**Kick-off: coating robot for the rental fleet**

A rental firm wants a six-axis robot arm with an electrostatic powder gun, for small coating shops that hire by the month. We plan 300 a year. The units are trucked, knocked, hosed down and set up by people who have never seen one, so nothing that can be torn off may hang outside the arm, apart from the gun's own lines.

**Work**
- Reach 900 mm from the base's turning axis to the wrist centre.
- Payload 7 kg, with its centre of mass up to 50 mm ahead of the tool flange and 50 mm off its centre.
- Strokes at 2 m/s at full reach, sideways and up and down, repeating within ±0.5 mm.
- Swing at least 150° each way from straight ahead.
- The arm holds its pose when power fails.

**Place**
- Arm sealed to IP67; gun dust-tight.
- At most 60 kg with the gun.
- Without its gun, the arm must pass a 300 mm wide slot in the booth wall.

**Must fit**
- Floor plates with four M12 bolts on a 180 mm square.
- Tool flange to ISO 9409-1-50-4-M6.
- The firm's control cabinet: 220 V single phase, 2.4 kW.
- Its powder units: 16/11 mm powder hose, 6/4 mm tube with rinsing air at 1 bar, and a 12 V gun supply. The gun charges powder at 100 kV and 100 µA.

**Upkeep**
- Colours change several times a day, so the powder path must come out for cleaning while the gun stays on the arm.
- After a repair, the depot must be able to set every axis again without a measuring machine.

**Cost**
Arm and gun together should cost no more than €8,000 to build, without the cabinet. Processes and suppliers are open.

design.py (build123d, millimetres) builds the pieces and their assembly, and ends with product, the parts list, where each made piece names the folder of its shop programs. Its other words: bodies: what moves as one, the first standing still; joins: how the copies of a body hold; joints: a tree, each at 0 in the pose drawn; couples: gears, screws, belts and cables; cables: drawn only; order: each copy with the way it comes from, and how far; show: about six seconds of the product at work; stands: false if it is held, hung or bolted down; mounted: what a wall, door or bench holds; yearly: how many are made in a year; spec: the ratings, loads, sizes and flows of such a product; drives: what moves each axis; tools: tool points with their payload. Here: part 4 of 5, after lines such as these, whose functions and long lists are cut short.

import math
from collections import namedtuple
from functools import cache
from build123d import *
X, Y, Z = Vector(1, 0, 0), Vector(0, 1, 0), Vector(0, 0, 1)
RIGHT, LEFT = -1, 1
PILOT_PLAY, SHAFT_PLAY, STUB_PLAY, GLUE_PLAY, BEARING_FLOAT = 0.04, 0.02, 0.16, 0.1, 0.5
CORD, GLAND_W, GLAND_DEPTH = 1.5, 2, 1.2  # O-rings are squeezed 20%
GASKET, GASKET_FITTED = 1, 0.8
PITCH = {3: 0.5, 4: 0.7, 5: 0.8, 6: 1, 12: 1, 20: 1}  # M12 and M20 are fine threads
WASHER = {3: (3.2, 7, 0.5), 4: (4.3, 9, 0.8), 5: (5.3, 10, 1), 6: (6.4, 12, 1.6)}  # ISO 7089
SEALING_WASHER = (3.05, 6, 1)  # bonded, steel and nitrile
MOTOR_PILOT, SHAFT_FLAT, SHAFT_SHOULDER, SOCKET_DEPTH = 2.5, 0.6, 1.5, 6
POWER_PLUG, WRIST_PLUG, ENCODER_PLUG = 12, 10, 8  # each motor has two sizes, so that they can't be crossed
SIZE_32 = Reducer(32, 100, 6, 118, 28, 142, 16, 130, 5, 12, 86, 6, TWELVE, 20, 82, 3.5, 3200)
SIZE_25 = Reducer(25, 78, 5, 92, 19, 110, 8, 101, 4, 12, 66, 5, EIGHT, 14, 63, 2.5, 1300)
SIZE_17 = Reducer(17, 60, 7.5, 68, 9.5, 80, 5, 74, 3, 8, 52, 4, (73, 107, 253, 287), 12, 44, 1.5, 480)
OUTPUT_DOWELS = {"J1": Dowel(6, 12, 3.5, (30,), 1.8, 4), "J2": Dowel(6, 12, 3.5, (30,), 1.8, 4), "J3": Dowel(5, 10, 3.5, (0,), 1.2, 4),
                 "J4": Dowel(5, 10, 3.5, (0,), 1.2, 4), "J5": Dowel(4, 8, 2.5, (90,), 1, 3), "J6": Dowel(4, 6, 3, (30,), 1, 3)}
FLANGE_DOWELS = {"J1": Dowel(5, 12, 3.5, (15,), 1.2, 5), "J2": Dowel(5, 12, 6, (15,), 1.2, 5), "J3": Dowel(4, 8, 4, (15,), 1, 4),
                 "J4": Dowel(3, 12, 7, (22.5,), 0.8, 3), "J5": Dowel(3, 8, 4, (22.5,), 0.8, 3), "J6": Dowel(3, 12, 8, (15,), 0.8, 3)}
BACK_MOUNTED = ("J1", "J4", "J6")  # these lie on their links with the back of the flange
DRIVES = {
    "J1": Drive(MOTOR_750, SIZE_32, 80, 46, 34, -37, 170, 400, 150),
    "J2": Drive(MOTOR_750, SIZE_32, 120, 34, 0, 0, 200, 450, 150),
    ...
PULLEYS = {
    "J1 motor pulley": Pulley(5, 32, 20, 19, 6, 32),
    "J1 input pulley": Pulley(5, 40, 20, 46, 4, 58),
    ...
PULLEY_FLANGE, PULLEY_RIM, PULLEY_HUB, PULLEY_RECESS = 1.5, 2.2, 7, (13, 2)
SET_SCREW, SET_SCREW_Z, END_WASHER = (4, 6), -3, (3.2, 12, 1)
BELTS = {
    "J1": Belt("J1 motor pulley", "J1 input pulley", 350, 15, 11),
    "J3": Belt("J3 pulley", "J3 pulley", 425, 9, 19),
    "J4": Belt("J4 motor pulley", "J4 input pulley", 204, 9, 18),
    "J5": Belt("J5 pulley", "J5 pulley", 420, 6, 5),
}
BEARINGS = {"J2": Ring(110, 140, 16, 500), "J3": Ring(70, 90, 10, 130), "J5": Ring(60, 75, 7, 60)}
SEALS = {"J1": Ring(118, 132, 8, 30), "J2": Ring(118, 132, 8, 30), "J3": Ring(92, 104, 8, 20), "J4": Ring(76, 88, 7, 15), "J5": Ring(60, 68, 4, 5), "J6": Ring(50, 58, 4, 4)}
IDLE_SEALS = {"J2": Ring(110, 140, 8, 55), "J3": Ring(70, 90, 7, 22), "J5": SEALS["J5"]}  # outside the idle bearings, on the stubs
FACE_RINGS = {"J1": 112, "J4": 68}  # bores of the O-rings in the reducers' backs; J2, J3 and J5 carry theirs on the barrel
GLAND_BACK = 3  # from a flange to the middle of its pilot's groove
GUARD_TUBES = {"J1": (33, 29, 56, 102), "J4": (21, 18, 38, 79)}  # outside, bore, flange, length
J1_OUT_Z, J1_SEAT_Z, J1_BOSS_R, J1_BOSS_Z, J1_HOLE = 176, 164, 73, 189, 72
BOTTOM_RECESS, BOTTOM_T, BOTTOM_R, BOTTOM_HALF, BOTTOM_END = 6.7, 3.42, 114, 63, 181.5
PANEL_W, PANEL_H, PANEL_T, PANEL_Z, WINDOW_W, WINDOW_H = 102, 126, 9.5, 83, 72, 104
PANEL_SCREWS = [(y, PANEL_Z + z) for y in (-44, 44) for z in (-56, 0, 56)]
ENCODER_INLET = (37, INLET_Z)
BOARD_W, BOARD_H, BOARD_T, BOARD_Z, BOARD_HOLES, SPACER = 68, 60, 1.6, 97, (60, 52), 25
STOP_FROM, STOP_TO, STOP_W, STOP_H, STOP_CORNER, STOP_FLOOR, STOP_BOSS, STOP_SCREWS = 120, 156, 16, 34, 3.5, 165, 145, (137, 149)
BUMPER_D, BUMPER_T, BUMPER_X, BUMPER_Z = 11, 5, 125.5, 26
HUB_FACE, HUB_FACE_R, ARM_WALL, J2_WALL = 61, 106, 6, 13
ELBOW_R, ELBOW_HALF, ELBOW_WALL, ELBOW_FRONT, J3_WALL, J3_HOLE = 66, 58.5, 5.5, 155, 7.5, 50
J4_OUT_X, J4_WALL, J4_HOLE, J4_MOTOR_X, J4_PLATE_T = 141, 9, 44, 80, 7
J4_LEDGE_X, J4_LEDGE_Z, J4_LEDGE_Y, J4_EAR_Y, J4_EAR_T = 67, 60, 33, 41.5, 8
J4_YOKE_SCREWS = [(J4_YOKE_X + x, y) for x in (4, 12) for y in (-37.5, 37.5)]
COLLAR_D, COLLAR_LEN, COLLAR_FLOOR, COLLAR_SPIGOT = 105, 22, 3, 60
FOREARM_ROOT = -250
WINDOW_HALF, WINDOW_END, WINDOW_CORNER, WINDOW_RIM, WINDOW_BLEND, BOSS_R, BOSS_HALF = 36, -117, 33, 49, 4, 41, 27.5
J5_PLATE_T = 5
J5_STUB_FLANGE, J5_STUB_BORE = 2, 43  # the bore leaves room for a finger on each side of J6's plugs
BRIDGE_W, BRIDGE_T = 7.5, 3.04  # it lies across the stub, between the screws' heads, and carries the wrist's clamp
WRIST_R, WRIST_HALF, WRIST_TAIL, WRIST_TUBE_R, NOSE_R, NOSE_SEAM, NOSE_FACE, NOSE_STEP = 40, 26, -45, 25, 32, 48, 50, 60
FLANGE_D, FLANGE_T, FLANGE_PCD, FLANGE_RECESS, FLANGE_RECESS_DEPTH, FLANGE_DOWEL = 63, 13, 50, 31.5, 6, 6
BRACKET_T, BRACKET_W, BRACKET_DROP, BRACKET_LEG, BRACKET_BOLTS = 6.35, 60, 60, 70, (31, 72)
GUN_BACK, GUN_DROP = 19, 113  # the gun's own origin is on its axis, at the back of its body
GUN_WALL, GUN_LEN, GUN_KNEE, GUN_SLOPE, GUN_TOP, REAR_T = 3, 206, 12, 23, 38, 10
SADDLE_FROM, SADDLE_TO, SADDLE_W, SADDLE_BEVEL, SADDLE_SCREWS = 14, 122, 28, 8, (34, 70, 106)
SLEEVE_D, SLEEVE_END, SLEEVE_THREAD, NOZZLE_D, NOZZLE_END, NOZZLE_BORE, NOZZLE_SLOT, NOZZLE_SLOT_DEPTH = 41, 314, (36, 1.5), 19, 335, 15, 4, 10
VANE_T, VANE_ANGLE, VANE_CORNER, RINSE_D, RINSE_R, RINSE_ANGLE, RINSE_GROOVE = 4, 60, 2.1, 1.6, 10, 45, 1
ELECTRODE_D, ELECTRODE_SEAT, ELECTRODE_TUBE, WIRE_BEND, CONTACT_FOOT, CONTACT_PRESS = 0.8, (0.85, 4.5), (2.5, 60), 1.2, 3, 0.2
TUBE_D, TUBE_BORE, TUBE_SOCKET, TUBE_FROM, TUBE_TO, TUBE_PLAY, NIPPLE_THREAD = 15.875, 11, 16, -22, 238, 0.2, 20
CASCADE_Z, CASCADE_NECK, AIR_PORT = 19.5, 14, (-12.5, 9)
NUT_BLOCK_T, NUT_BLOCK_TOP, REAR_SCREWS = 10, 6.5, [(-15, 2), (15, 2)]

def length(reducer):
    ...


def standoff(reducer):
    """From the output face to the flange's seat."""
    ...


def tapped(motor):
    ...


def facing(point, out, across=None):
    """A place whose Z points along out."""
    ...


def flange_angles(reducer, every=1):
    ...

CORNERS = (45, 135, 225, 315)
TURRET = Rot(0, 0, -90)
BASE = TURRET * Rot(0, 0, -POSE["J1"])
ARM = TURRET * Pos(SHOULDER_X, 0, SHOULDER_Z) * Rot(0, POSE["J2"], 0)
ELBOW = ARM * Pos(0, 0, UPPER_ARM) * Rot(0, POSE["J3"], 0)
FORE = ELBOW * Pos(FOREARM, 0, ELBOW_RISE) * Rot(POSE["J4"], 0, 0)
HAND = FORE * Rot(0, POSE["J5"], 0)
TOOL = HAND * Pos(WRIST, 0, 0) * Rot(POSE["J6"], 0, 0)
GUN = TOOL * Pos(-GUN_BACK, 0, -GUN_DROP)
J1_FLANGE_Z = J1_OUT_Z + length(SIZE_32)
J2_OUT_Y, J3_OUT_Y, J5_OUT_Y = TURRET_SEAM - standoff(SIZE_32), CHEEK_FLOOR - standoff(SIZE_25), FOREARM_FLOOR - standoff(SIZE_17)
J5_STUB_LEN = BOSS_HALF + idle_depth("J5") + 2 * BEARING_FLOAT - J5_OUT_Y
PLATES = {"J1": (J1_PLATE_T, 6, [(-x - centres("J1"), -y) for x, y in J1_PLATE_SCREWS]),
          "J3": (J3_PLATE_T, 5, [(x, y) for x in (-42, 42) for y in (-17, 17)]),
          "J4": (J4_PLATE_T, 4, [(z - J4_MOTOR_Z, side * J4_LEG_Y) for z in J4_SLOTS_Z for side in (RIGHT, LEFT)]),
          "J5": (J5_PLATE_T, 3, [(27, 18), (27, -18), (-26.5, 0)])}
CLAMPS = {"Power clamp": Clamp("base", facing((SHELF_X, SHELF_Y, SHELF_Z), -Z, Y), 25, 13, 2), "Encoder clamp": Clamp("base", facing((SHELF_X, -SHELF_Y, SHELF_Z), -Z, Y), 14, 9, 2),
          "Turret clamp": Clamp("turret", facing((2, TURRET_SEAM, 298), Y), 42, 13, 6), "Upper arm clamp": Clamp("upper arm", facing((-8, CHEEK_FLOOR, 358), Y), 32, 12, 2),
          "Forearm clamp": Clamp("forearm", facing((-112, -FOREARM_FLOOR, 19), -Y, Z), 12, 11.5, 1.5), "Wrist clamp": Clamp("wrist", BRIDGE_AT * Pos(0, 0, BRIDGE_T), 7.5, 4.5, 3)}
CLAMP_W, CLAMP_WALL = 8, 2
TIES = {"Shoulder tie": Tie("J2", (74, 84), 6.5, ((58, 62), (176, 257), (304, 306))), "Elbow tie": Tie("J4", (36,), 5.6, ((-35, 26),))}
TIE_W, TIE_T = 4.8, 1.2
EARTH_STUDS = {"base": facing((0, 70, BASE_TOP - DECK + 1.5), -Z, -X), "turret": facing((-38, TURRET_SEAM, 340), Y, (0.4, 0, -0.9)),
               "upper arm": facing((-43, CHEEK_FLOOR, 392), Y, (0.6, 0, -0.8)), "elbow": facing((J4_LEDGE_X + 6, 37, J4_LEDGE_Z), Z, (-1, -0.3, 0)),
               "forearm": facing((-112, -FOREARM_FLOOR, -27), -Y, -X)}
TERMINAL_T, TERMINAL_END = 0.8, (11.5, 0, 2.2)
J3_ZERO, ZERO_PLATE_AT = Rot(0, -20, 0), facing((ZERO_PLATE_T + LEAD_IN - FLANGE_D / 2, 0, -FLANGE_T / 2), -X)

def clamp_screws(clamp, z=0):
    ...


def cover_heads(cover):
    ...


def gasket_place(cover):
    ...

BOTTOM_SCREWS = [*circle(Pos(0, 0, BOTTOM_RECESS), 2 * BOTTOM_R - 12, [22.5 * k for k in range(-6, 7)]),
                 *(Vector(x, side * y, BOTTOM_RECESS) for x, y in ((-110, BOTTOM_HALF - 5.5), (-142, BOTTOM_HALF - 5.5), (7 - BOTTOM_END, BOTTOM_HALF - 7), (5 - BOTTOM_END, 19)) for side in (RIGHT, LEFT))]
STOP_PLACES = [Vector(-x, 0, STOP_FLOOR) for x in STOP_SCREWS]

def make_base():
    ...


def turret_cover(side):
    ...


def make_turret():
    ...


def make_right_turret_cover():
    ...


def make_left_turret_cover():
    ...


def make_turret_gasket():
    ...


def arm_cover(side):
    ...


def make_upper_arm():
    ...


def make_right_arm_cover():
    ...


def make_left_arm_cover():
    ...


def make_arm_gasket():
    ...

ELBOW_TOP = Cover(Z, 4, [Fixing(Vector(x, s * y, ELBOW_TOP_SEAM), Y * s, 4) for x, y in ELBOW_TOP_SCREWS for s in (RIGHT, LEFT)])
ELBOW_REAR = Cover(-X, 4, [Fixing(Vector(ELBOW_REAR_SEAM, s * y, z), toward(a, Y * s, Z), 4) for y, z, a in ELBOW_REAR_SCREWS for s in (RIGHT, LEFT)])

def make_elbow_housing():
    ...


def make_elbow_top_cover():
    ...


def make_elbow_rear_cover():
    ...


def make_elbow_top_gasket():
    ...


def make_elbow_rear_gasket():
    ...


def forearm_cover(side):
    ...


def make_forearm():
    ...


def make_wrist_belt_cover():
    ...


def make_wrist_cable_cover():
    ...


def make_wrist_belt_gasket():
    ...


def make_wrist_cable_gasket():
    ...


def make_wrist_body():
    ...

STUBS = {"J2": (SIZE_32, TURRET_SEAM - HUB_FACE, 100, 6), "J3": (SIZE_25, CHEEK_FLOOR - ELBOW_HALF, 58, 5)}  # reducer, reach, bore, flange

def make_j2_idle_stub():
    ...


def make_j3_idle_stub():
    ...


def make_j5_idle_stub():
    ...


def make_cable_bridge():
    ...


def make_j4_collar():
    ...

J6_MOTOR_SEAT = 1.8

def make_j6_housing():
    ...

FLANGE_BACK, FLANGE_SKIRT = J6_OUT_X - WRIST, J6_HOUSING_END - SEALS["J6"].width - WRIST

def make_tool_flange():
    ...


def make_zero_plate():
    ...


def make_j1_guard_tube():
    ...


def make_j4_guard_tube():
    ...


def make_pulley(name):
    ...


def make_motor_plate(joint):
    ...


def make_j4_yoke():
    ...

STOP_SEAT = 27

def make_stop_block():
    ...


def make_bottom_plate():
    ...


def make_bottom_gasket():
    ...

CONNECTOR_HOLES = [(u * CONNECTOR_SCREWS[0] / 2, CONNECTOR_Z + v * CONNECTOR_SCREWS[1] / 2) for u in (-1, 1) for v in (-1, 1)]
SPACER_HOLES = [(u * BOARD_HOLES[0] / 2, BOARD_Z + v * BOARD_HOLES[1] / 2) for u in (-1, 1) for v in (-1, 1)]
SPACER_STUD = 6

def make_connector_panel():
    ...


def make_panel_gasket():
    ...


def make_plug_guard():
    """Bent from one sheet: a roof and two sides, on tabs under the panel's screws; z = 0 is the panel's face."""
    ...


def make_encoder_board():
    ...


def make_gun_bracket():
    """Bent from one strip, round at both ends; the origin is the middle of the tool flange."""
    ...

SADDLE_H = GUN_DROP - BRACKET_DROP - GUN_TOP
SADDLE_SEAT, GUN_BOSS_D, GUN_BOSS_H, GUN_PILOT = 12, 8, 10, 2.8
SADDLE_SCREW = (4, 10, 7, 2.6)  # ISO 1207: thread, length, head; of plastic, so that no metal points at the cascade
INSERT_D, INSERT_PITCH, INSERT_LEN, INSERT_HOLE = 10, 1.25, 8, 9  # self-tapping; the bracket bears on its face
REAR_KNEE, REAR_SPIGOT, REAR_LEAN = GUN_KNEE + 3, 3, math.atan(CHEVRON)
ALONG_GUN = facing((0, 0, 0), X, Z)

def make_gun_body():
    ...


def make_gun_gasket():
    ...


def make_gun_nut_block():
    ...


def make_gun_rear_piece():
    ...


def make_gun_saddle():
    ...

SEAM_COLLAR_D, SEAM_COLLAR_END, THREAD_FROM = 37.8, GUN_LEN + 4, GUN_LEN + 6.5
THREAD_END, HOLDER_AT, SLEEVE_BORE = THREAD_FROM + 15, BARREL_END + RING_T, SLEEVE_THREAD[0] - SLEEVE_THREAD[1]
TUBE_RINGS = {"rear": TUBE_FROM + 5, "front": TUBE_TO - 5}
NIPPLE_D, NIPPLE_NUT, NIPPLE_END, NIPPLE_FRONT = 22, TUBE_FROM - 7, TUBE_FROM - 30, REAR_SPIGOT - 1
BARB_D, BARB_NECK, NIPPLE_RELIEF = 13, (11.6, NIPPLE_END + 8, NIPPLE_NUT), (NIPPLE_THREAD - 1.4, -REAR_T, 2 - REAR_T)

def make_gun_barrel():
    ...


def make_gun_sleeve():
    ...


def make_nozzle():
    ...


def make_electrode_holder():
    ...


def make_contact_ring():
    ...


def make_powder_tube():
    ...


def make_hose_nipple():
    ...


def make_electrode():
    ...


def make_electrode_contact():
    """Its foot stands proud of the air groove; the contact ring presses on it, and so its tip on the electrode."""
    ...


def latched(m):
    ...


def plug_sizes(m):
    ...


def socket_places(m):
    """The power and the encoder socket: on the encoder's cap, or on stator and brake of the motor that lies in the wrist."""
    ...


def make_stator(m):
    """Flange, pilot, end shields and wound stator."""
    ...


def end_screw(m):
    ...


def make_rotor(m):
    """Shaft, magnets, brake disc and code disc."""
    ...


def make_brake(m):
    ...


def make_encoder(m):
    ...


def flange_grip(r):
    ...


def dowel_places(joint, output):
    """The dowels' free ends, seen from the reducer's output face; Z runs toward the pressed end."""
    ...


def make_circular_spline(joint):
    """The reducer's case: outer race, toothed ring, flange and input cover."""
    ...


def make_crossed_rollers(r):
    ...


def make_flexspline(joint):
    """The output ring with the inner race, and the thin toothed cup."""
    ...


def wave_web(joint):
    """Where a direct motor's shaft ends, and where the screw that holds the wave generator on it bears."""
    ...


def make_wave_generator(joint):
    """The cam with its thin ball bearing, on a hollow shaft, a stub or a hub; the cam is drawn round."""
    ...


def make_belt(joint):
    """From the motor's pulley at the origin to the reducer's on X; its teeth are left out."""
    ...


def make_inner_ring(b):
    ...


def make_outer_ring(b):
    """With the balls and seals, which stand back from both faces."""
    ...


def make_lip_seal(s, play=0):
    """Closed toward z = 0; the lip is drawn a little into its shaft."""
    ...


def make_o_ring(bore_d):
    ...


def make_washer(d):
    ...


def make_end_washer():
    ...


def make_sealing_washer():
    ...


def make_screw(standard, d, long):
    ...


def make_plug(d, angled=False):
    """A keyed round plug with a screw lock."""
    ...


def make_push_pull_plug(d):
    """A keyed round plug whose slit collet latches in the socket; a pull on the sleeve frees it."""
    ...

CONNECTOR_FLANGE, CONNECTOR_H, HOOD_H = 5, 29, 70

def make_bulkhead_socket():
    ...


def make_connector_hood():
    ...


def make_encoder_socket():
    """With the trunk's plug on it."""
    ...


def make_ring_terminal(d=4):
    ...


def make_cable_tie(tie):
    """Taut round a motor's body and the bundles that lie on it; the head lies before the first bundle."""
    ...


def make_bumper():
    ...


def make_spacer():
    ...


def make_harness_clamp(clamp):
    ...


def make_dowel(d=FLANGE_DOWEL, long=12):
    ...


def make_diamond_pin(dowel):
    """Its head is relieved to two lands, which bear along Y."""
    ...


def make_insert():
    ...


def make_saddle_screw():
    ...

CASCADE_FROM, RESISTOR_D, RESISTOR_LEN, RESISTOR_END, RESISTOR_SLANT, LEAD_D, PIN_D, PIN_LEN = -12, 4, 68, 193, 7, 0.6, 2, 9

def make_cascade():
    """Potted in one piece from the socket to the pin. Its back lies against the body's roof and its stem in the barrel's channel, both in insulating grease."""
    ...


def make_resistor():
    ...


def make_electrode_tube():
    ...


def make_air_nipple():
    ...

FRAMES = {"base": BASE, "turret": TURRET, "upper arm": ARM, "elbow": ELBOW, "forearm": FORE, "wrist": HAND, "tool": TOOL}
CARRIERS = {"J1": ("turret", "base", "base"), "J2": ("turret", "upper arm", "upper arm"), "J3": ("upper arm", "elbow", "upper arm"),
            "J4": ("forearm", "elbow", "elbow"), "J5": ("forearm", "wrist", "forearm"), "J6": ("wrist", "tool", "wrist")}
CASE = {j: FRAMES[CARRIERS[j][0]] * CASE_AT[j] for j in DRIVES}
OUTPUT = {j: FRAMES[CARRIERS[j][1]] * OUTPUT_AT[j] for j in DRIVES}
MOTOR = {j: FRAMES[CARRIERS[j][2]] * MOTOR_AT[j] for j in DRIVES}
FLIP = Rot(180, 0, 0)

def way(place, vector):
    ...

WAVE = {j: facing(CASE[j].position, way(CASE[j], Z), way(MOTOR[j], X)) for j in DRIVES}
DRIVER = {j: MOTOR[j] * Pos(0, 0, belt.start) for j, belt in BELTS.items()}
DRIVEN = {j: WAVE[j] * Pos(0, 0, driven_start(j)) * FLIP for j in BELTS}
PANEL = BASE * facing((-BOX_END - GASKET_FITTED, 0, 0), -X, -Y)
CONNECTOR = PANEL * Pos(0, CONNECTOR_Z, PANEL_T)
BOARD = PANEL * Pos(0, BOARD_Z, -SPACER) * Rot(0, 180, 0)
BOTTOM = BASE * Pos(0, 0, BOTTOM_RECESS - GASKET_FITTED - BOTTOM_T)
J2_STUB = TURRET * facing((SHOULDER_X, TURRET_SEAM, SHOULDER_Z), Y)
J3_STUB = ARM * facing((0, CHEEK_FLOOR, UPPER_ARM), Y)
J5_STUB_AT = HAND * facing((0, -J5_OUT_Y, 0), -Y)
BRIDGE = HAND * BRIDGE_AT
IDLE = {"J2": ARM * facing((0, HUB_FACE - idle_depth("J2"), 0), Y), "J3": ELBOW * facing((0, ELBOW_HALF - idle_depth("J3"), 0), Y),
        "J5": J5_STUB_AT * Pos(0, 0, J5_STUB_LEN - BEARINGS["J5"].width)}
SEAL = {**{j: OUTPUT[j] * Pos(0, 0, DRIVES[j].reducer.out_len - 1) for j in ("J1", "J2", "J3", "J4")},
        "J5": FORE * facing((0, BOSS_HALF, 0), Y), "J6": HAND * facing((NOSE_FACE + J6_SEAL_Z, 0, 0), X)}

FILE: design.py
IDLE_SEAL = {"J2": ARM * facing((0, HUB_FACE, 0), -Y), "J3": ELBOW * facing((0, ELBOW_HALF, 0), -Y), "J5": FORE * facing((0, -BOSS_HALF, 0), -Y)}
ROOT = FORE * facing((FOREARM_ROOT, 0, 0), X)
NOSE = HAND * facing((NOSE_FACE, 0, 0), X)
FLANGE = TOOL * facing((0, 0, 0), X)
MUZZLE = GUN * ALONG_GUN
SADDLE = GUN * Pos(0, 0, GUN_TOP)
PLUG_GUARD = PANEL * Pos(0, 0, PANEL_T)
# Name: link, bore, place.
O_RINGS = {
    **{f"{j} reducer O-ring": (CARRIERS[j][0], bore_d, CASE[j] * Pos(0, 0, length(DRIVES[j].reducer) - GLAND_DEPTH / 2)) for j, bore_d in FACE_RINGS.items()},
    **{f"{j} reducer O-ring": (CARRIERS[j][0], DRIVES[j].reducer.barrel_d - 2 * CORD, CASE[j] * Pos(0, 0, standoff(DRIVES[j].reducer) - GLAND_BACK)) for j in IDLE},
    **{f"{j} stub O-ring": (CARRIERS[j][0], STUBS[j][0].barrel_d - 2 * CORD, place * Pos(0, 0, -GLAND_BACK)) for j, place in (("J2", J2_STUB), ("J3", J3_STUB))},
    **{f"Tube {end} O-ring": ("tool", TUBE_SOCKET - 2 * CORD, MUZZLE * Pos(0, 0, z)) for end, z in TUBE_RINGS.items()},
}
# Name: link, size, places.
DOWELS = {**{f"{j} output dowel": (CARRIERS[j][1], dowel, [OUTPUT[j] * place for place in dowel_places(j, True)]) for j, dowel in OUTPUT_DOWELS.items()},
          **{f"{j} flange dowel": (CARRIERS[j][0], dowel, [CASE[j] * place for place in dowel_places(j, False)]) for j, dowel in FLANGE_DOWELS.items()}}
GUN_PLUG = GUN * facing((CASCADE_FROM, 0, CASCADE_Z), -X)
AIR_NIPPLE = GUN * facing((-REAR_T, *AIR_PORT), -X)
BRACKET_TERMINAL = TOOL * Pos(BRACKET_BOLTS[0], 0, BRACKET_T - BRACKET_DROP) * Rot(0, 0, 90)
GUN_WASHERS = [TOOL * Pos(x, 0, BRACKET_T - BRACKET_DROP + lift) for x, lift in zip(BRACKET_BOLTS, (TERMINAL_T, 0))]
ENCODER_SOCKET = PANEL * Pos(*ENCODER_INLET, PANEL_T) * Rot(0, 0, 30)
# The angled plugs' outlets are turned so far from the motor's rear.
ANGLED, STRAIGHT, PUSH_PULL = {"J2": (90, -90), "J3": (180, 180), "J4": (180, 180)}, ("J1",), ("J5", "J6")
PLUGS = {j: [MOTOR[j] * place * Rot(0, 0, turn) for place, turn in zip(socket_places(d.motor), ANGLED.get(j, (0, 0)))] for j, d in DRIVES.items()}
END_WASHERS = [place * facing((0, 0, z), Z * out) for place, z, out in ((DRIVER["J5"], PULLEYS["J5 pulley"].length - PULLEY_RECESS[1], 1), (DRIVEN["J5"], PULLEY_RECESS[1], -1))]


def belt_place(joint):
    belt, driver = BELTS[joint], PULLEYS[BELTS[joint].driver]
    return facing((DRIVER[joint] * Pos(0, 0, (driver.length + 0.5 - belt.width) / 2)).position, way(MOTOR[joint], Z), DRIVEN[joint].position - DRIVER[joint].position)


def gasket_pair(cover):
    """A gasket's places on the right seam and, turned over, on the left one."""
    left = cover(LEFT)
    return gasket_place(cover(RIGHT)), facing(left.fixings[0].point + left.out * GASKET, -left.out)


def ring(place, pcd, angles, z, flipped=False):
    return [place * Rot(0, 0, a) * Pos(pcd / 2, 0, z) * Rot(180 * flipped, 0, 0) for a in angles]


def cover_screws(frame, covers, height=None):
    return [frame * facing(head, c.out) for c in covers for f, head in zip(c.fixings, cover_heads(c)) if height in (None, f.height)]


def sealing_washers():
    return cover_screws(FORE, map(forearm_cover, (RIGHT, LEFT)))


def set_screw(place, name):
    return place * facing((-PULLEYS[name].bore / 2 - SET_SCREW[1], 0, SET_SCREW_Z), -X)


def washers(joint):
    """Under the screws in a motor plate's slots; those of J1 and J4 are driven from the motor's side."""
    (t, _, places), under = PLATES[joint], joint in ("J1", "J4")
    return [MOTOR[joint] * Pos(x, y, 0 if under else t) * Rot(180 * under, 0, 0) for x, y in places]


def screw_table():
    """Name: link, standard, diameter, length, places."""
    table, sides = {}, (RIGHT, LEFT)

    def enter(name, link, d, long, places, standard="ISO4762"):
        table[name] = (link, standard, d, long, places)

    flange_len = {"J1": 25, "J2": 25, "J3": 14, "J4": 20, "J5": 12, "J6": 20}
    output = {"J1": (25, J1_OUT_Z - J1_SEAT_Z), "J2": (20, J2_WALL / 2), "J3": (16, J3_WALL), "J4": (16, J4_WALL),
              "J5": (75, 2 * J5_OUT_Y + J5_STUB_LEN + J5_STUB_FLANGE), "J6": (8, -FLANGE_BACK - FLANGE_RECESS_DEPTH)}
    motor_len = {"J1": 16, "J2": 20, "J3": 14, "J4": 14, "J5": 10, "J6": 6}
    for j, d in DRIVES.items():
        r, m, (case, out, holder), back = d.reducer, d.motor, CARRIERS[j], j in BACK_MOUNTED
        enter(f"{j} flange screw", case, r.screw, flange_len[j], ring(CASE[j], r.pcd, flange_angles(r), standoff(r) + (0 if back else flange_grip(r)), back))
        enter(f"{j} output screw", out, r.out_screw, output[j][0], ring(OUTPUT[j], r.out_pcd, r.out_angles, -output[j][1], True), "ISO10642" if j == "J6" else "ISO4762")
        head = {"J5": J5_PLATE_T, "J6": J6_MOTOR_SEAT}.get(j, -m.flange)
        enter(f"{j} motor screw", holder, m.screw, motor_len[j], ring(MOTOR[j], m.pcd, CORNERS, head, not tapped(m)), "ISO7380" if j == "J5" else "ISO4762")
        if j in BELTS:
            size = PLATES[j][1]
            enter(f"{j} plate screw", holder, size, {6: 20, 3: 10}.get(size, 16), [place * Pos(0, 0, WASHER[size][2]) for place in washers(j)])
            for name, body, place, pulley, washer in zip(("motor", "input"), ("rotor", "input"), (DRIVER[j], DRIVEN[j]), BELTS[j], END_WASHERS):
                if PULLEYS[pulley].hub:
                    enter(f"{j} {name} set screw", f"{j} {body}", *SET_SCREW, [set_screw(place, pulley)], "ISO4026")
                else:
                    enter(f"{j} {name} end screw", f"{j} {body}", end_screw(m), 6, [washer * Pos(0, 0, END_WASHER[2])], "ISO7380")
        else:
            enter(f"{j} shaft screw", f"{j} rotor", end_screw(m), 16 if m.key else 8, [WAVE[j] * Pos(0, 0, wave_web(j)[1]) * Rot(180 * (j == "J6"), 0, 0)])
    for name, clamp in CLAMPS.items():
        enter(f"{name} screw", clamp.link, 3, 6, [FRAMES[clamp.link] * clamp.place * screw for screw in clamp_screws(clamp, CLAMP_WALL)])
    for link, stud in EARTH_STUDS.items():
        enter(f"{link.capitalize()} earth screw", link, 4, 6, [FRAMES[link] * stud * Pos(0, 0, TERMINAL_T)])
    enter("J2 stub screw", "turret", 5, 16, ring(J2_STUB, SIZE_32.pcd, flange_angles(SIZE_32, 2), STUBS["J2"][3]))
    enter("J3 stub screw", "upper arm", 4, 10, ring(J3_STUB, SIZE_25.pcd, flange_angles(SIZE_25, 2), STUBS["J3"][3]))
    enter("J4 yoke screw", "elbow", 4, 16, [ELBOW * Pos(x, y, J4_LEDGE_Z + J4_EAR_T) for x, y in J4_YOKE_SCREWS])
    enter("Bridge screw", "wrist", 3, 8, ring(BRIDGE, SIZE_17.out_pcd, (0, 180), BRIDGE_T), "ISO7380")
    enter("Bottom screw", "base", 4, 10, [BOTTOM * Pos(p.X, p.Y, 0) * FLIP for p in BOTTOM_SCREWS], "ISO7380")
    enter("Panel screw", "base", 4, 20, [PLUG_GUARD * Pos(x, y, BOTTOM_T) for x, y in PANEL_SCREWS], "ISO7380")
    enter("Connector screw", "base", 4, 10, [PANEL * Pos(x, y, PANEL_T + CONNECTOR_FLANGE) for x, y in CONNECTOR_HOLES])
    enter("Board screw", "base", 3, 6, [PANEL * Pos(x, y, -SPACER - BOARD_T) * FLIP for x, y in SPACER_HOLES])
    enter("Stop screw", "base", 6, 40, [BASE * Pos(p + Z * STOP_SEAT) for p in STOP_PLACES])
    enter("Turret cover screw", "turret", 4, 16, cover_screws(TURRET, map(turret_cover, sides)))
    for name, height in (("Short arm cover screw", 4), ("Arm cover screw", 8), ("Long arm cover screw", 17)):
        enter(name, "upper arm", 4, height + 8, cover_screws(ARM, map(arm_cover, sides), height))
    enter("Elbow cover screw", "elbow", 4, 12, cover_screws(ELBOW, (ELBOW_TOP, ELBOW_REAR)))
    enter("Forearm cover screw", "forearm", 3, 10, [place * Pos(0, 0, SEALING_WASHER[2]) for place in sealing_washers()])
    enter("Bracket screw", "tool", 6, 14, ring(FLANGE, FLANGE_PCD, CORNERS, BRACKET_T))
    enter("Gun bolt", "tool", 6, 16, [place * Pos(0, 0, WASHER[6][2]) for place in GUN_WASHERS], "ISO4017")
    enter("Gun rear screw", "tool", 2.9, 22, [GUN * facing((-REAR_T, y, z), -X) for y, z in REAR_SCREWS], "TAPPING")
    return table


SCREWS = screw_table()


def screws(name):
    _, standard, d, long, places = SCREWS[name]
    return [place * make_screw(standard, d, long) for place in places]


def o_ring(name):
    _, bore_d, place = O_RINGS[name]
    return place * make_o_ring(bore_d)


def dowels(name):
    _, dowel, places = DOWELS[name]
    return [place * make_diamond_pin(dowel) for place in places]


def harness_clamp(name):
    clamp = CLAMPS[name]
    return FRAMES[clamp.link] * clamp.place * make_harness_clamp(clamp)


def cable_ties(name):
    tie = TIES[name]
    return [MOTOR[tie.joint] * Pos(0, 0, -distance) * make_cable_tie(tie) for distance in tie.distances]


if __name__ == "__main__":
    assembly = Compound(children=[
        BASE * make_base(),  # Base-1
        BOTTOM * make_bottom_plate(),  # Bottom plate-1
        BOTTOM * Pos(0, 0, BOTTOM_T) * make_bottom_gasket(),  # Bottom gasket-1
        PANEL * make_connector_panel(),  # Connector panel-1
        PANEL * Pos(0, 0, -GASKET) * make_panel_gasket(),  # Panel gasket-1
        CONNECTOR * make_bulkhead_socket(),  # Bulkhead socket-1
        CONNECTOR * make_connector_hood(),  # Connector hood-1
        ENCODER_SOCKET * make_encoder_socket(),  # Encoder socket-1
        PLUG_GUARD * make_plug_guard(),  # Plug guard-1
        BOARD * make_encoder_board(),  # Encoder board-1
        *[PANEL * Pos(x, y, 0) * FLIP * make_spacer() for x, y in SPACER_HOLES],  # Board spacer
        BASE * Pos(0, 0, STOP_FLOOR) * make_stop_block(),  # Stop block-1
        *[BASE * facing((-BUMPER_X, side * STOP_W / 2, STOP_FLOOR + BUMPER_Z), Y * side) * make_bumper() for side in (RIGHT, LEFT)],  # Bumper
        *screws("Bottom screw"),  # Bottom screw
        *screws("Panel screw"),  # Panel screw
        *screws("Connector screw"),  # Connector screw
        *screws("Board screw"),  # Board screw
        *screws("Stop screw"),  # Stop screw
        MOTOR["J1"] * make_stator(DRIVES["J1"].motor),  # J1 stator-1
        MOTOR["J1"] * make_rotor(DRIVES["J1"].motor),  # J1 rotor-1
        MOTOR["J1"] * make_brake(DRIVES["J1"].motor),  # J1 brake-1
        MOTOR["J1"] * make_encoder(DRIVES["J1"].motor),  # J1 encoder-1
        CASE["J1"] * make_circular_spline("J1"),  # J1 circular spline-1
        CASE["J1"] * make_crossed_rollers(DRIVES["J1"].reducer),  # J1 crossed rollers-1
        OUTPUT["J1"] * make_flexspline("J1"),  # J1 flexspline-1
        WAVE["J1"] * make_wave_generator("J1"),  # J1 wave generator-1
        *screws("J1 flange screw"),  # J1 flange screw
        *screws("J1 output screw"),  # J1 output screw
        *dowels("J1 flange dowel"),  # J1 flange dowel
        *dowels("J1 output dowel"),  # J1 output dowel
        *screws("J1 motor screw"),  # J1 motor screw
        MOTOR["J1"] * make_motor_plate("J1"),  # J1 motor plate-1
        DRIVER["J1"] * make_pulley("J1 motor pulley"),  # J1 motor pulley-1
        DRIVEN["J1"] * make_pulley("J1 input pulley"),  # J1 input pulley-1
        belt_place("J1") * make_belt("J1"),  # J1 belt-1
        *screws("J1 plate screw"),  # J1 plate screw
        *screws("J1 motor set screw"),  # J1 motor set screw
        *screws("J1 input set screw"),  # J1 input set screw
        SEAL["J1"] * make_lip_seal(SEALS["J1"]),  # J1 lip seal-1
        TURRET * Pos(0, 0, J1_FLANGE_Z) * make_j1_guard_tube(),  # J1 guard tube-1
        TURRET * make_turret(),  # Turret-1
        TURRET * make_right_turret_cover(),  # Right turret cover-1
        TURRET * make_left_turret_cover(),  # Left turret cover-1
        *[TURRET * place * make_turret_gasket() for place in gasket_pair(turret_cover)],  # Turret gasket
        *screws("Turret cover screw"),  # Turret cover screw
        MOTOR["J2"] * make_stator(DRIVES["J2"].motor),  # J2 stator-1
        MOTOR["J2"] * make_rotor(DRIVES["J2"].motor),  # J2 rotor-1
        MOTOR["J2"] * make_brake(DRIVES["J2"].motor),  # J2 brake-1
        MOTOR["J2"] * make_encoder(DRIVES["J2"].motor),  # J2 encoder-1
        CASE["J2"] * make_circular_spline("J2"),  # J2 circular spline-1
        CASE["J2"] * make_crossed_rollers(DRIVES["J2"].reducer),  # J2 crossed rollers-1
        OUTPUT["J2"] * make_flexspline("J2"),  # J2 flexspline-1
        WAVE["J2"] * make_wave_generator("J2"),  # J2 wave generator-1
        *screws("J2 flange screw"),  # J2 flange screw
        *screws("J2 output screw"),  # J2 output screw
        *dowels("J2 flange dowel"),  # J2 flange dowel
        *dowels("J2 output dowel"),  # J2 output dowel
        *screws("J2 motor screw"),  # J2 motor screw
        *screws("J2 shaft screw"),  # J2 shaft screw
        SEAL["J2"] * make_lip_seal(SEALS["J2"]),  # J2 lip seal-1
        IDLE["J2"] * make_inner_ring(BEARINGS["J2"]),  # J2 bearing inner ring-1
        IDLE["J2"] * make_outer_ring(BEARINGS["J2"]),  # J2 bearing outer ring-1
        IDLE_SEAL["J2"] * make_lip_seal(IDLE_SEALS["J2"], GLUE_PLAY),  # J2 idle seal-1
        J2_STUB * make_j2_idle_stub(),  # J2 idle stub-1
        *screws("J2 stub screw"),  # J2 stub screw
        ARM * make_upper_arm(),  # Upper arm-1
        ARM * make_right_arm_cover(),  # Right arm cover-1
        ARM * make_left_arm_cover(),  # Left arm cover-1
        *[ARM * place * make_arm_gasket() for place in gasket_pair(arm_cover)],  # Arm gasket
        *screws("Short arm cover screw"),  # Short arm cover screw
        *screws("Arm cover screw"),  # Arm cover screw
        *screws("Long arm cover screw"),  # Long arm cover screw
        MOTOR["J3"] * make_stator(DRIVES["J3"].motor),  # J3 stator-1
        MOTOR["J3"] * make_rotor(DRIVES["J3"].motor),  # J3 rotor-1
        MOTOR["J3"] * make_brake(DRIVES["J3"].motor),  # J3 brake-1
        MOTOR["J3"] * make_encoder(DRIVES["J3"].motor),  # J3 encoder-1
        CASE["J3"] * make_circular_spline("J3"),  # J3 circular spline-1
        CASE["J3"] * make_crossed_rollers(DRIVES["J3"].reducer),  # J3 crossed rollers-1
        OUTPUT["J3"] * make_flexspline("J3"),  # J3 flexspline-1
        WAVE["J3"] * make_wave_generator("J3"),  # J3 wave generator-1
        *screws("J3 flange screw"),  # J3 flange screw
        *screws("J3 output screw"),  # J3 output screw
        *dowels("J3 flange dowel"),  # J3 flange dowel
        *dowels("J3 output dowel"),  # J3 output dowel
        *screws("J3 motor screw"),  # J3 motor screw
        MOTOR["J3"] * make_motor_plate("J3"),  # J3 motor plate-1
        *[place * make_pulley("J3 pulley") for place in (DRIVER["J3"], DRIVEN["J3"])],  # J3 pulley
        belt_place("J3") * make_belt("J3"),  # J3 belt-1
        *screws("J3 plate screw"),  # J3 plate screw
        *screws("J3 motor set screw"),  # J3 motor set screw
        *screws("J3 input set screw"),  # J3 input set screw
        SEAL["J3"] * make_lip_seal(SEALS["J3"]),  # J3 lip seal-1
        IDLE["J3"] * make_inner_ring(BEARINGS["J3"]),  # J3 bearing inner ring-1

        IDLE["J3"] * make_outer_ring(BEARINGS["J3"]),  # J3 bearing outer ring-1
        IDLE_SEAL["J3"] * make_lip_seal(IDLE_SEALS["J3"], GLUE_PLAY),  # J3 idle seal-1
        J3_STUB * make_j3_idle_stub(),  # J3 idle stub-1
        *screws("J3 stub screw"),  # J3 stub screw
        ELBOW * make_elbow_housing(),  # Elbow housing-1
        ELBOW * make_elbow_top_cover(),  # Elbow top cover-1
        ELBOW * make_elbow_rear_cover(),  # Elbow rear cover-1
        ELBOW * gasket_place(ELBOW_TOP) * make_elbow_top_gasket(),  # Elbow top gasket-1
        ELBOW * gasket_place(ELBOW_REAR) * make_elbow_rear_gasket(),  # Elbow rear gasket-1
        *screws("Elbow cover screw"),  # Elbow cover screw
        MOTOR["J4"] * make_stator(DRIVES["J4"].motor),  # J4 stator-1
        MOTOR["J4"] * make_rotor(DRIVES["J4"].motor),  # J4 rotor-1
        MOTOR["J4"] * make_brake(DRIVES["J4"].motor),  # J4 brake-1
        MOTOR["J4"] * make_encoder(DRIVES["J4"].motor),  # J4 encoder-1
        CASE["J4"] * make_circular_spline("J4"),  # J4 circular spline-1
        CASE["J4"] * make_crossed_rollers(DRIVES["J4"].reducer),  # J4 crossed rollers-1
        OUTPUT["J4"] * make_flexspline("J4"),  # J4 flexspline-1
        WAVE["J4"] * make_wave_generator("J4"),  # J4 wave generator-1
        *screws("J4 flange screw"),  # J4 flange screw
        *screws("J4 output screw"),  # J4 output screw
        *dowels("J4 flange dowel"),  # J4 flange dowel
        *dowels("J4 output dowel"),  # J4 output dowel
        *screws("J4 motor screw"),  # J4 motor screw
        MOTOR["J4"] * make_motor_plate("J4"),  # J4 motor plate-1
        ELBOW * make_j4_yoke(),  # J4 yoke-1
        *screws("J4 yoke screw"),  # J4 yoke screw
        DRIVER["J4"] * make_pulley("J4 motor pulley"),  # J4 motor pulley-1
        DRIVEN["J4"] * make_pulley("J4 input pulley"),  # J4 input pulley-1
        belt_place("J4") * make_belt("J4"),  # J4 belt-1
        *screws("J4 plate screw"),  # J4 plate screw
        *screws("J4 motor set screw"),  # J4 motor set screw
        *screws("J4 input set screw"),  # J4 input set screw
        SEAL["J4"] * make_lip_seal(SEALS["J4"]),  # J4 lip seal-1
        ROOT * make_j4_collar(),  # J4 collar-1
        ROOT * Pos(0, 0, -COLLAR_FLOOR) * make_j4_guard_tube(),  # J4 guard tube-1
        FORE * make_forearm(),  # Forearm-1
        FORE * make_wrist_belt_cover(),  # Wrist belt cover-1
        FORE * make_wrist_cable_cover(),  # Wrist cable cover-1
        FORE * gasket_place(forearm_cover(LEFT)) * make_wrist_belt_gasket(),  # Wrist belt gasket-1
        FORE * gasket_place(forearm_cover(RIGHT)) * make_wrist_cable_gasket(),  # Wrist cable gasket-1
        *[place * make_sealing_washer() for place in sealing_washers()],  # Sealing washer
        *screws("Forearm cover screw"),  # Forearm cover screw
        MOTOR["J5"] * make_stator(DRIVES["J5"].motor),  # J5 stator-1
        MOTOR["J5"] * make_rotor(DRIVES["J5"].motor),  # J5 rotor-1
        MOTOR["J5"] * make_brake(DRIVES["J5"].motor),  # J5 brake-1
        MOTOR["J5"] * make_encoder(DRIVES["J5"].motor),  # J5 encoder-1
        CASE["J5"] * make_circular_spline("J5"),  # J5 circular spline-1
        CASE["J5"] * make_crossed_rollers(DRIVES["J5"].reducer),  # J5 crossed rollers-1
        OUTPUT["J5"] * make_flexspline("J5"),  # J5 flexspline-1
        WAVE["J5"] * make_wave_generator("J5"),  # J5 wave generator-1
        *screws("J5 flange screw"),  # J5 flange screw
        *screws("J5 output screw"),  # J5 output screw
        *dowels("J5 flange dowel"),  # J5 flange dowel
        *dowels("J5 output dowel"),  # J5 output dowel
        *screws("J5 motor screw"),  # J5 motor screw
        MOTOR["J5"] * make_motor_plate("J5"),  # J5 motor plate-1
        *[place * make_pulley("J5 pulley") for place in (DRIVER["J5"], DRIVEN["J5"])],  # J5 pulley
        belt_place("J5") * make_belt("J5"),  # J5 belt-1
        *screws("J5 plate screw"),  # J5 plate screw
        *[place * make_end_washer() for place in END_WASHERS],  # J5 end washer
        *screws("J5 motor end screw"),  # J5 motor end screw
        *screws("J5 input end screw"),  # J5 input end screw
        SEAL["J5"] * make_lip_seal(SEALS["J5"]),  # J5 lip seal-1
        IDLE_SEAL["J5"] * make_lip_seal(IDLE_SEALS["J5"]),  # J5 idle seal-1
        IDLE["J5"] * make_inner_ring(BEARINGS["J5"]),  # J5 bearing inner ring-1
        IDLE["J5"] * make_outer_ring(BEARINGS["J5"]),  # J5 bearing outer ring-1
        J5_STUB_AT * make_j5_idle_stub(),  # J5 idle stub-1
        HAND * make_wrist_body(),  # Wrist body-1
        NOSE * make_j6_housing(),  # J6 housing-1
        MOTOR["J6"] * make_stator(DRIVES["J6"].motor),  # J6 stator-1
        MOTOR["J6"] * make_rotor(DRIVES["J6"].motor),  # J6 rotor-1
        MOTOR["J6"] * make_brake(DRIVES["J6"].motor),  # J6 brake-1
        MOTOR["J6"] * make_encoder(DRIVES["J6"].motor),  # J6 encoder-1
        CASE["J6"] * make_circular_spline("J6"),  # J6 circular spline-1
        CASE["J6"] * make_crossed_rollers(DRIVES["J6"].reducer),  # J6 crossed rollers-1
        OUTPUT["J6"] * make_flexspline("J6"),  # J6 flexspline-1
        WAVE["J6"] * make_wave_generator("J6"),  # J6 wave generator-1
        *screws("J6 flange screw"),  # J6 flange screw
        *screws("J6 output screw"),  # J6 output screw
        *dowels("J6 flange dowel"),  # J6 flange dowel
        *dowels("J6 output dowel"),  # J6 output dowel
        *screws("J6 motor screw"),  # J6 motor screw
        *screws("J6 shaft screw"),  # J6 shaft screw
        SEAL["J6"] * make_lip_seal(SEALS["J6"]),  # J6 lip seal-1
        FLANGE * make_tool_flange(),  # Tool flange-1
        FLANGE * ZERO_PLATE_AT * make_zero_plate(),  # Zero plate-1
        FLANGE * Pos(0, FLANGE_PCD / 2, -6) * make_dowel(),  # Flange dowel-1
        *[PLUGS[j][0] * make_plug(POWER_PLUG) for j in STRAIGHT],  # Straight plug
        *[PLUGS[j][0] * make_plug(POWER_PLUG, True) for j in ANGLED],  # Angle plug
        *[PLUGS[j][1] * make_plug(ENCODER_PLUG) for j in STRAIGHT],  # Small plug
        *[PLUGS[j][1] * make_plug(ENCODER_PLUG, True) for j in ANGLED],  # Small angle plug
        *[PLUGS[j][0] * make_push_pull_plug(WRIST_PLUG) for j in PUSH_PULL],  # Wrist plug
        *[PLUGS[j][1] * make_push_pull_plug(ENCODER_PLUG) for j in PUSH_PULL],  # Small wrist plug
        GUN_PLUG * make_plug(12),  # Gun plug-1
        TOOL * make_gun_bracket(),  # Gun bracket-1
        SADDLE * make_gun_saddle(),  # Gun saddle-1
        GUN * make_gun_body(),  # Gun body-1
        *[SADDLE * Pos(x + GUN_BACK, 0, SADDLE_H) * make_insert() for x in BRACKET_BOLTS],  # Saddle insert
        GUN * make_gun_nut_block(),  # Gun nut block-1
        GUN * make_gun_gasket(),  # Gun gasket-1
        GUN * make_gun_rear_piece(),  # Gun rear piece-1
        MUZZLE * make_gun_barrel(),  # Gun barrel-1
        MUZZLE * make_gun_sleeve(),  # Gun sleeve-1
        MUZZLE * make_nozzle(),  # Nozzle-1
        MUZZLE * make_electrode_holder(),  # Electrode holder-1
        MUZZLE * make_electrode(),  # Electrode-1
        MUZZLE * make_electrode_contact(),  # Electrode contact-1
        MUZZLE * make_electrode_tube(),  # Electrode tube-1
        MUZZLE * make_contact_ring(),  # Contact ring-1
        MUZZLE * make_powder_tube(),  # Powder tube-1
        MUZZLE * make_hose_nipple(),  # Hose nipple-1
        MUZZLE * make_cascade(),  # Cascade-1
        MUZZLE * make_resistor(),  # Limiting resistor-1
        AIR_NIPPLE * make_air_nipple(),  # Air nipple-1
        *screws("Bracket screw"),  # Bracket screw
        *screws("Gun bolt"),  # Gun bolt
        *[place * make_washer(6) for place in GUN_WASHERS],  # Gun washer
        *[SADDLE * Pos(x, 0, SADDLE_SEAT) * make_saddle_screw() for x in SADDLE_SCREWS],  # Saddle screw
        *screws("Gun rear screw"),  # Gun rear screw
        harness_clamp("Power clamp"),  # Power clamp-1
        *screws("Power clamp screw"),  # Power clamp screw
        harness_clamp("Encoder clamp"),  # Encoder clamp-1
        *screws("Encoder clamp screw"),  # Encoder clamp screw
        harness_clamp("Turret clamp"),  # Turret clamp-1
        *screws("Turret clamp screw"),  # Turret clamp screw
        harness_clamp("Upper arm clamp"),  # Upper arm clamp-1
        *screws("Upper arm clamp screw"),  # Upper arm clamp screw
        harness_clamp("Forearm clamp"),  # Forearm clamp-1
        *screws("Forearm clamp screw"),  # Forearm clamp screw
        BRIDGE * make_cable_bridge(),  # Cable bridge-1
        *screws("Bridge screw"),  # Bridge screw
        harness_clamp("Wrist clamp"),  # Wrist clamp-1
        *screws("Wrist clamp screw"),  # Wrist clamp screw
        *cable_ties("Shoulder tie"),  # Shoulder tie
        *cable_ties("Elbow tie"),  # Elbow tie
        *[FRAMES[link] * stud * make_ring_terminal() for link, stud in EARTH_STUDS.items()],  # Ring terminal
        BRACKET_TERMINAL * make_ring_terminal(6),  # Bracket terminal-1
        *screws("Base earth screw"),  # Base earth screw
        *screws("Turret earth screw"),  # Turret earth screw
        *screws("Upper arm earth screw"),  # Upper arm earth screw
        *screws("Elbow earth screw"),  # Elbow earth screw
        *screws("Forearm earth screw"),  # Forearm earth screw
        *[place * make_washer(PLATES["J1"][1]) for place in washers("J1")],  # J1 plate washer
        *[place * make_washer(PLATES["J3"][1]) for place in washers("J3")],  # J3 plate washer
        *[place * make_washer(PLATES["J4"][1]) for place in washers("J4")],  # J4 plate washer
        *[place * make_washer(PLATES["J5"][1]) for place in washers("J5")],  # J5 plate washer
        o_ring("J1 reducer O-ring"),  # J1 reducer O-ring-1
        o_ring("J2 reducer O-ring"),  # J2 reducer O-ring-1
        o_ring("J3 reducer O-ring"),  # J3 reducer O-ring-1
        o_ring("J4 reducer O-ring"),  # J4 reducer O-ring-1
        o_ring("J5 reducer O-ring"),  # J5 reducer O-ring-1
        o_ring("J2 stub O-ring"),  # J2 stub O-ring-1
        o_ring("J3 stub O-ring"),  # J3 stub O-ring-1
        o_ring("Tube rear O-ring"),  # Tube rear O-ring-1
        o_ring("Tube front O-ring"),  # Tube front O-ring-1
    ])


# ================================================================ product
YELLOW, BLACK, RUBBER, STEEL, ANODISED = "#f7b600 paint", "#1c1c1e paint", "black rubber", "blackened steel", "aluminium"
# The castings are solution treated and aged to T6 before they are machined; they are listed as cast
CAST, BAR, ACETAL, NITRILE = "aluminium A356", "aluminium 6061-T6", "acetal (POM)", "rubber NBR"


def thread(male, d, pitch, place, z0, z1):
    return {"male": male, "d": d, "pitch": pitch, "from": (place * Pos(0, 0, z0)).position, "to": (place * Pos(0, 0, z1)).position}


HERE = Location()
MADE = {
    "Base": (CAST, BLACK), "Turret": (CAST, YELLOW), "Upper arm": (CAST, YELLOW), "Elbow housing": (CAST, YELLOW), "Forearm": (CAST, YELLOW), "Wrist body": (CAST, YELLOW),
    **{f"{name} cover": (CAST, YELLOW) for name in ("Right turret", "Left turret", "Right arm", "Left arm", "Elbow top", "Elbow rear", "Wrist belt", "Wrist cable")},
    **{f"{name} gasket": (NITRILE, RUBBER) for name in ("Bottom", "Panel", "Turret", "Arm", "Elbow top", "Elbow rear", "Wrist belt", "Wrist cable")},
    **{f"{j} idle stub": ("steel C45", STEEL) for j in IDLE}, **{f"{j} motor plate": (BAR, ANODISED) for j in PLATES}, **{name: (BAR, ANODISED) for name in PULLEYS},
    **{f"{j} guard tube": (ACETAL, "white plastic") for j in GUARD_TUBES},
    "J4 collar": (BAR, YELLOW), "J6 housing": (BAR, YELLOW), "Tool flange": ("steel C45", STEEL), "Stop block": ("steel C45", "zinc steel"),
    "Bottom plate": ("mild steel S235", "zinc steel"), "Connector panel": (BAR, BLACK), "Plug guard": ("mild steel S235", "zinc steel"), "Encoder board": ("FR4", "green plastic"),
    "Gun bracket": ("mild steel S235", STEEL), "Gun saddle": (ACETAL, "black plastic"), "Gun rear piece": ("ABS", "black plastic"), "Gun body": ("ABS", "#fb8c1e plastic"),
    "Gun barrel": ("ABS", "black plastic"), "Gun sleeve": (ACETAL, "#2c2d31 plastic"), "Nozzle": ("PTFE", "white plastic"), "Electrode holder": ("PTFE", "white plastic"),
    "Contact ring": (ACETAL, "black plastic"),
    "Electrode": ("stainless steel 304", "stainless steel"), "Powder tube": ("PTFE", "white plastic"), "Hose nipple": (ACETAL, "grey plastic"),
    "J4 yoke": (BAR, ANODISED), "Gun nut block": ("ABS", "black plastic"), "Gun gasket": (NITRILE, RUBBER), "Cable bridge": ("aluminium 5052-H32", ANODISED),
    "Electrode contact": ("stainless steel 304", "stainless steel"), "Zero plate": ("stainless steel 304", "stainless steel"),
}
# The contact ring carries the electrode's current: its bar is ordered in the conducting grade.
GRADES = {"Contact ring": "carbon-filled conductive POM-C ELS, under 1000 ohm cm"}
PIECES = {name: {"folder": name.lower().replace(" ", "_"), "material": material, "finish": finish} for name, (material, finish) in MADE.items()}
for name, grade in GRADES.items():
    PIECES[name]["grade"] = grade
PIECES["Electrode contact"]["flexible"] = True
PIECES["Gun barrel"]["threads"] = [thread(True, *SLEEVE_THREAD, HERE, THREAD_FROM, THREAD_END - 1.5)]
PIECES["Gun sleeve"]["threads"] = [thread(False, *SLEEVE_THREAD, HERE, THREAD_FROM + 1.5, THREAD_END + 2)]
PIECES["Hose nipple"]["threads"] = [thread(True, NIPPLE_THREAD, PITCH[NIPPLE_THREAD], HERE, NIPPLE_RELIEF[2], NIPPLE_FRONT)]
PIECES["Gun rear piece"]["threads"] = [thread(False, NIPPLE_THREAD, PITCH[NIPPLE_THREAD], ALONG_GUN, -REAR_T, REAR_SPIGOT)]


def bought(name, what, material, finish, grams, threads=()):
    PIECES[name] = {"bought": what, "material": material, "finish": finish, "grams": round(grams, 1), **({"threads": list(threads)} if threads else {})}


for name, (_, standard, d, long, _) in SCREWS.items():
    PIECES[name] = {"bought": f"{standard} {'M' * (standard != 'TAPPING')}{d}x{long}"}
for j, drive in DRIVES.items():
    m, r = drive.motor, drive.reducer
    servo = f"AC servo motor {m.watts} W 220 V, 3000 rpm rated and 6000 rpm at most, short {m.frame} frame, with thermal protector (normally closed, on the encoder socket), 24 V brake and 17-bit absolute encoder ({j})"
    locks = [thread(False, d, 1, place, 0, -SOCKET_DEPTH - 1) for d, place in zip(plug_sizes(m), socket_places(m)) if not latched(m)]
    flange = [thread(False, m.screw, PITCH[m.screw], p, 0, -m.flange) for p in ring(HERE, m.pcd, CORNERS, 0) if tapped(m)]
    bought(f"{j} stator", servo, "steel", "black paint", 0.52 * m.grams, flange)
    bought(f"{j} rotor", servo, "steel", "steel", 0.23 * m.grams, [thread(False, end_screw(m), PITCH[end_screw(m)], HERE, m.reach, m.reach - 2.4 * end_screw(m))])
    bought(f"{j} brake", servo, "steel", "dark grey paint", 0.2 * m.grams)
    bought(f"{j} encoder", servo, "PBT-GF30", "red plastic", 0.05 * m.grams, locks)
    unit = f"strain wave reducer size {r.size}, {drive.ratio}:1, with crossed-roller output bearing ({j})"
    bought(f"{j} circular spline", unit, "steel", "steel", 0.46 * r.grams)
    bought(f"{j} crossed rollers", unit, "bearing steel 100Cr6", "steel", 0.04 * r.out_d * r.roller ** 2)
    bought(f"{j} flexspline", unit, "steel", STEEL, 0.32 * r.grams, [thread(False, r.out_screw, PITCH[r.out_screw], p, 0, r.out_t - 1.5) for p in ring(HERE, r.out_pcd, r.out_angles, 0)])
    tip = length(r) + drive.stub
    bought(f"{j} wave generator", unit, "steel", "steel", 0.2 * r.grams, [thread(False, end_screw(m), PITCH[end_screw(m)], HERE, tip, tip - 2.4 * end_screw(m))] * (j == "J5"))
for j, belt in BELTS.items():
    bought(f"{j} belt", f"timing belt GT3 {belt.length}-{PULLEYS[belt.driver].pitch}MGT-{belt.width}", "rubber CR", RUBBER, belt.length * belt.width * 0.0035)
for (j, b), code in zip(BEARINGS.items(), (6822, 6814, 6712)):
    for part, share in (("inner", 0.35), ("outer", 0.65)):
        bought(f"{j} bearing {part} ring", f"ball bearing {code}-2RS, {b.bore} x {b.outside} x {b.width}", "bearing steel 100Cr6", "steel", share * b.grams)
for kind, seals in (("lip", SEALS), ("idle", IDLE_SEALS)):
    for j, s in seals.items():
        bought(f"{j} {kind} seal", f"rotary shaft seal {s.bore} x {s.outside} x {s.width}", NITRILE, RUBBER, s.grams)
# A screw-lock plug is pushed in on its key and only its ring is screwed down; it is drawn as one threaded piece
MOTOR_CONTACTS, ENCODER_CONTACTS = "3 phases and earth 630 V 16 A, 2 brake contacts 63 V 10 A", "8 contacts 30 V 1.5 A"
for name, d, what in (("Straight plug", POWER_PLUG, f"straight, {MOTOR_CONTACTS}"), ("Angle plug", POWER_PLUG, f"angled, {MOTOR_CONTACTS}"), ("Small plug", ENCODER_PLUG, f"straight, {ENCODER_CONTACTS}"),
                      ("Small angle plug", ENCODER_PLUG, f"angled, {ENCODER_CONTACTS}"), ("Gun plug", 12, "straight, 7 contacts 30 V 2 A")):
    bought(name, f"keyed round plug, size {d}, screw-locking, {what}", "PA6", "black plastic", 1.2 * d, [thread(True, d, 1, HERE, 0, -SOCKET_DEPTH)])
for name, d, what in (("Wrist plug", WRIST_PLUG, "3 phases and earth 400 V 6 A, 2 brake contacts 63 V 3 A"), ("Small wrist plug", ENCODER_PLUG, ENCODER_CONTACTS)):
    bought(name, f"keyed round plug, size {d}, push-pull latching, straight, {what}", "PA6", "black plastic", 0.5 * d)
for name, grams in (("Bulkhead socket", 230), ("Connector hood", 330)):
    bought(name, "modular heavy-duty connector size 10B, 20 contacts 500 V 16 A, 17 contacts 160 V 10 A and earth, sealed bulkhead housing with hood", "aluminium A380", "#85858a paint", grams)
bought("Encoder socket", "screened round socket with sealing ring and plug, M12 x 1, 17 contacts 30 V 1.5 A", "brass C360", "chrome", 40, [thread(True, 12, PITCH[12], HERE, 0, -PANEL_T)])
bought("Ring terminal", "crimp ring terminal M4 for 2 x 1.5 mm2, toothed", "copper", "tin", 1)
bought("Bracket terminal", "crimp ring terminal M6 for 2.5 mm2, toothed", "copper", "tin", 1.5)
bought("J5 end washer", "wide washer {:g} x {:g} x {:g}".format(*END_WASHER), "steel", "zinc steel", 0.8)
bought("Sealing washer", "bonded sealing washer M3, {:g} x {:g} x {:g}, with NBR lip".format(*SEALING_WASHER), "stainless steel 304", "stainless steel", 0.2)
bought("Bumper", "polyurethane bumper 11 x 5 with M4 stud", "TPU", RUBBER, 2, [thread(True, 4, PITCH[4], HERE, 0, -6)])
bought("Board spacer", "hexagon spacer M3 x 25, male and female", "brass C360", "brass", 5, [thread(True, 3, PITCH[3], HERE, 0, -SPACER_STUD), thread(False, 3, PITCH[3], HERE, SPACER, SPACER - 8)])
HIGH_VOLTAGE = "potted high-voltage cascade 12 V 18 kHz to 100 kV 100 uA, with cast-in 100 MOhm limiting resistor and sprung contact pin"
bought("Cascade", HIGH_VOLTAGE, "epoxy", "dark grey plastic", 190, [thread(False, 12, 1, Pos(CASCADE_Z, 0, 0), CASCADE_FROM, CASCADE_FROM + 7)])
bought("Limiting resistor", HIGH_VOLTAGE, "ceramic", "red plastic", 4)
bought("Electrode tube", f"alumina tube {ELECTRODE_TUBE[0]} x {RINSE_D} x {ELECTRODE_TUBE[1]}", "ceramic", "white plastic", 0.7)
bought("Air nipple", "plastic bulkhead hose nipple M5, for 6/4 tube outside and 4 mm tube inside", "PA6", "black plastic", 1, [thread(True, 5, PITCH[5], HERE, 0, -8)])
for name, clamp in CLAMPS.items():
    bought(name, f"hinged harness clamp for a bundle of {clamp.width} x {clamp.height}, with foam fillers for free lanes, screw-mounted", "PA6", "white plastic", 0.15 * clamp.width)
for name in TIES:
    bought(name, f"heat-stabilised cable tie {TIE_W} x 300", "PA6", "black plastic", 1.7)
    PIECES[name]["flexible"] = True
for name, (_, dowel, _) in DOWELS.items():
    bought(name, f"diamond locating pin, head {dowel.d} g6, shank {dowel.shank} m6, {dowel.length} long, hardened", "steel", "steel", 0.0056 * dowel.d * dowel.shank * dowel.length)
bought("Saddle insert", f"self-tapping threaded insert for plastics, M6 inside, {INSERT_D} x {INSERT_PITCH} outside, {INSERT_LEN} long", "steel", "zinc steel", 3,
       [thread(True, INSERT_D, -INSERT_PITCH, HERE, 0, -INSERT_LEN), thread(False, 6, PITCH[6], HERE, 0, -INSERT_LEN)])
bought("Saddle screw", "insulating cheese head screw M{} x {}, glass-filled polyamide".format(*SADDLE_SCREW), "PA6-GF30", "black plastic", 0.3,
       [thread(True, SADDLE_SCREW[0], PITCH[SADDLE_SCREW[0]], HERE, 0, -SADDLE_SCREW[1])])
PIECES["Gun washer"] = {"bought": "ISO7089 M6"}
PIECES["Bracket screw"]["finish"] = "zinc steel"
PIECES["Flange dowel"] = {"bought": "ISO2338 6x12"}
for j in PLATES:
    PIECES[f"{j} plate washer"] = {"bought": f"ISO7089 M{PLATES[j][1]}"}
for name, (_, bore_d, _) in O_RINGS.items():
    PIECES[name] = {"bought": f"ORING {bore_d:g}x{CORD}"}


def one(*names):
    return [name if name[-1].isdigit() and "-" in name else f"{name}-1" for name in names]


def several(name, count, first=1):
    return [f"{name}-{k}" for k in range(first, first + count)]


def motor_parts(j):
    return one(f"{j} stator", f"{j} brake", f"{j} encoder", f"{j} rotor")


def reducer_parts(j):
    return one(f"{j} circular spline", f"{j} crossed rollers", f"{j} flexspline", f"{j} wave generator")


def bearing_parts(j):
    return one(f"{j} bearing inner ring", f"{j} bearing outer ring")


def pulley_copies(j):
    driver, driven = BELTS[j][:2]
    return f"{driver}-1", f"{driven}-{1 + (driver == driven)}"


PLUG_KINDS = ((STRAIGHT, ("Straight plug", "Small plug")), (ANGLED, ("Angle plug", "Small angle plug")), (PUSH_PULL, ("Wrist plug", "Small wrist plug")))
PLUG_COPIES = {j: [f"{name}-{k}" for name in names] for joints, names in PLUG_KINDS for k, j in enumerate(joints, 1)}
TERMINALS = dict(zip(EARTH_STUDS, several("Ring terminal", len(EARTH_STUDS))))
BODIES = {
    "base": one("Base", "J1 lip seal", "Bottom plate", "Bottom gasket", "Connector panel", "Panel gasket", "Bulkhead socket", "Connector hood", "Encoder socket", "Encoder board", "Plug guard", "Stop block")
    + several("Board spacer", 4) + several("Bumper", 2),
    "turret": one("Turret", "J1 guard tube", "J2 idle stub", "J2 bearing inner ring", "Right turret cover", "Left turret cover") + several("Turret gasket", 2),
    "upper arm": one("Upper arm", "J2 lip seal", "J2 idle seal", "J2 bearing outer ring", "J3 idle stub", "J3 bearing inner ring", "Right arm cover", "Left arm cover") + several("Arm gasket", 2),
    "elbow": one("Elbow housing", "J3 lip seal", "J3 idle seal", "J3 bearing outer ring", "J4 lip seal", "Elbow top cover", "Elbow top gasket", "Elbow rear cover", "Elbow rear gasket",
                 "J4 yoke"),
    "forearm": one("Forearm", "J4 collar", "J4 guard tube", "J5 lip seal", "J5 idle seal", "J5 bearing outer ring", "Wrist belt cover", "Wrist belt gasket", "Wrist cable cover", "Wrist cable gasket")
    + several("Sealing washer", len(sealing_washers())),
    "wrist": one("Wrist body", "J5 idle stub", "Cable bridge", "J5 bearing inner ring", "J6 housing", "J6 lip seal"),
    "tool": one("Tool flange", "Flange dowel", "Gun bracket", "Gun saddle", "Gun body", "Gun rear piece", "Gun barrel", "Gun sleeve", "Nozzle", "Electrode holder", "Electrode",
                "Contact ring", "Powder tube", "Hose nipple", "Cascade", "Limiting resistor", "Air nipple", "Gun plug", "Gun nut block", "Gun gasket", "Electrode tube", "Bracket terminal",
                "Electrode contact", "Zero plate") + several("Saddle insert", 2) + several("Gun washer", 2) + several("Saddle screw", len(SADDLE_SCREWS)),
}
JOINTS, COUPLES = [], []
LINKS, AXES = list(FRAMES), {"J1": Z, "J2": Y, "J3": Y, "J4": X, "J5": Y, "J6": X}
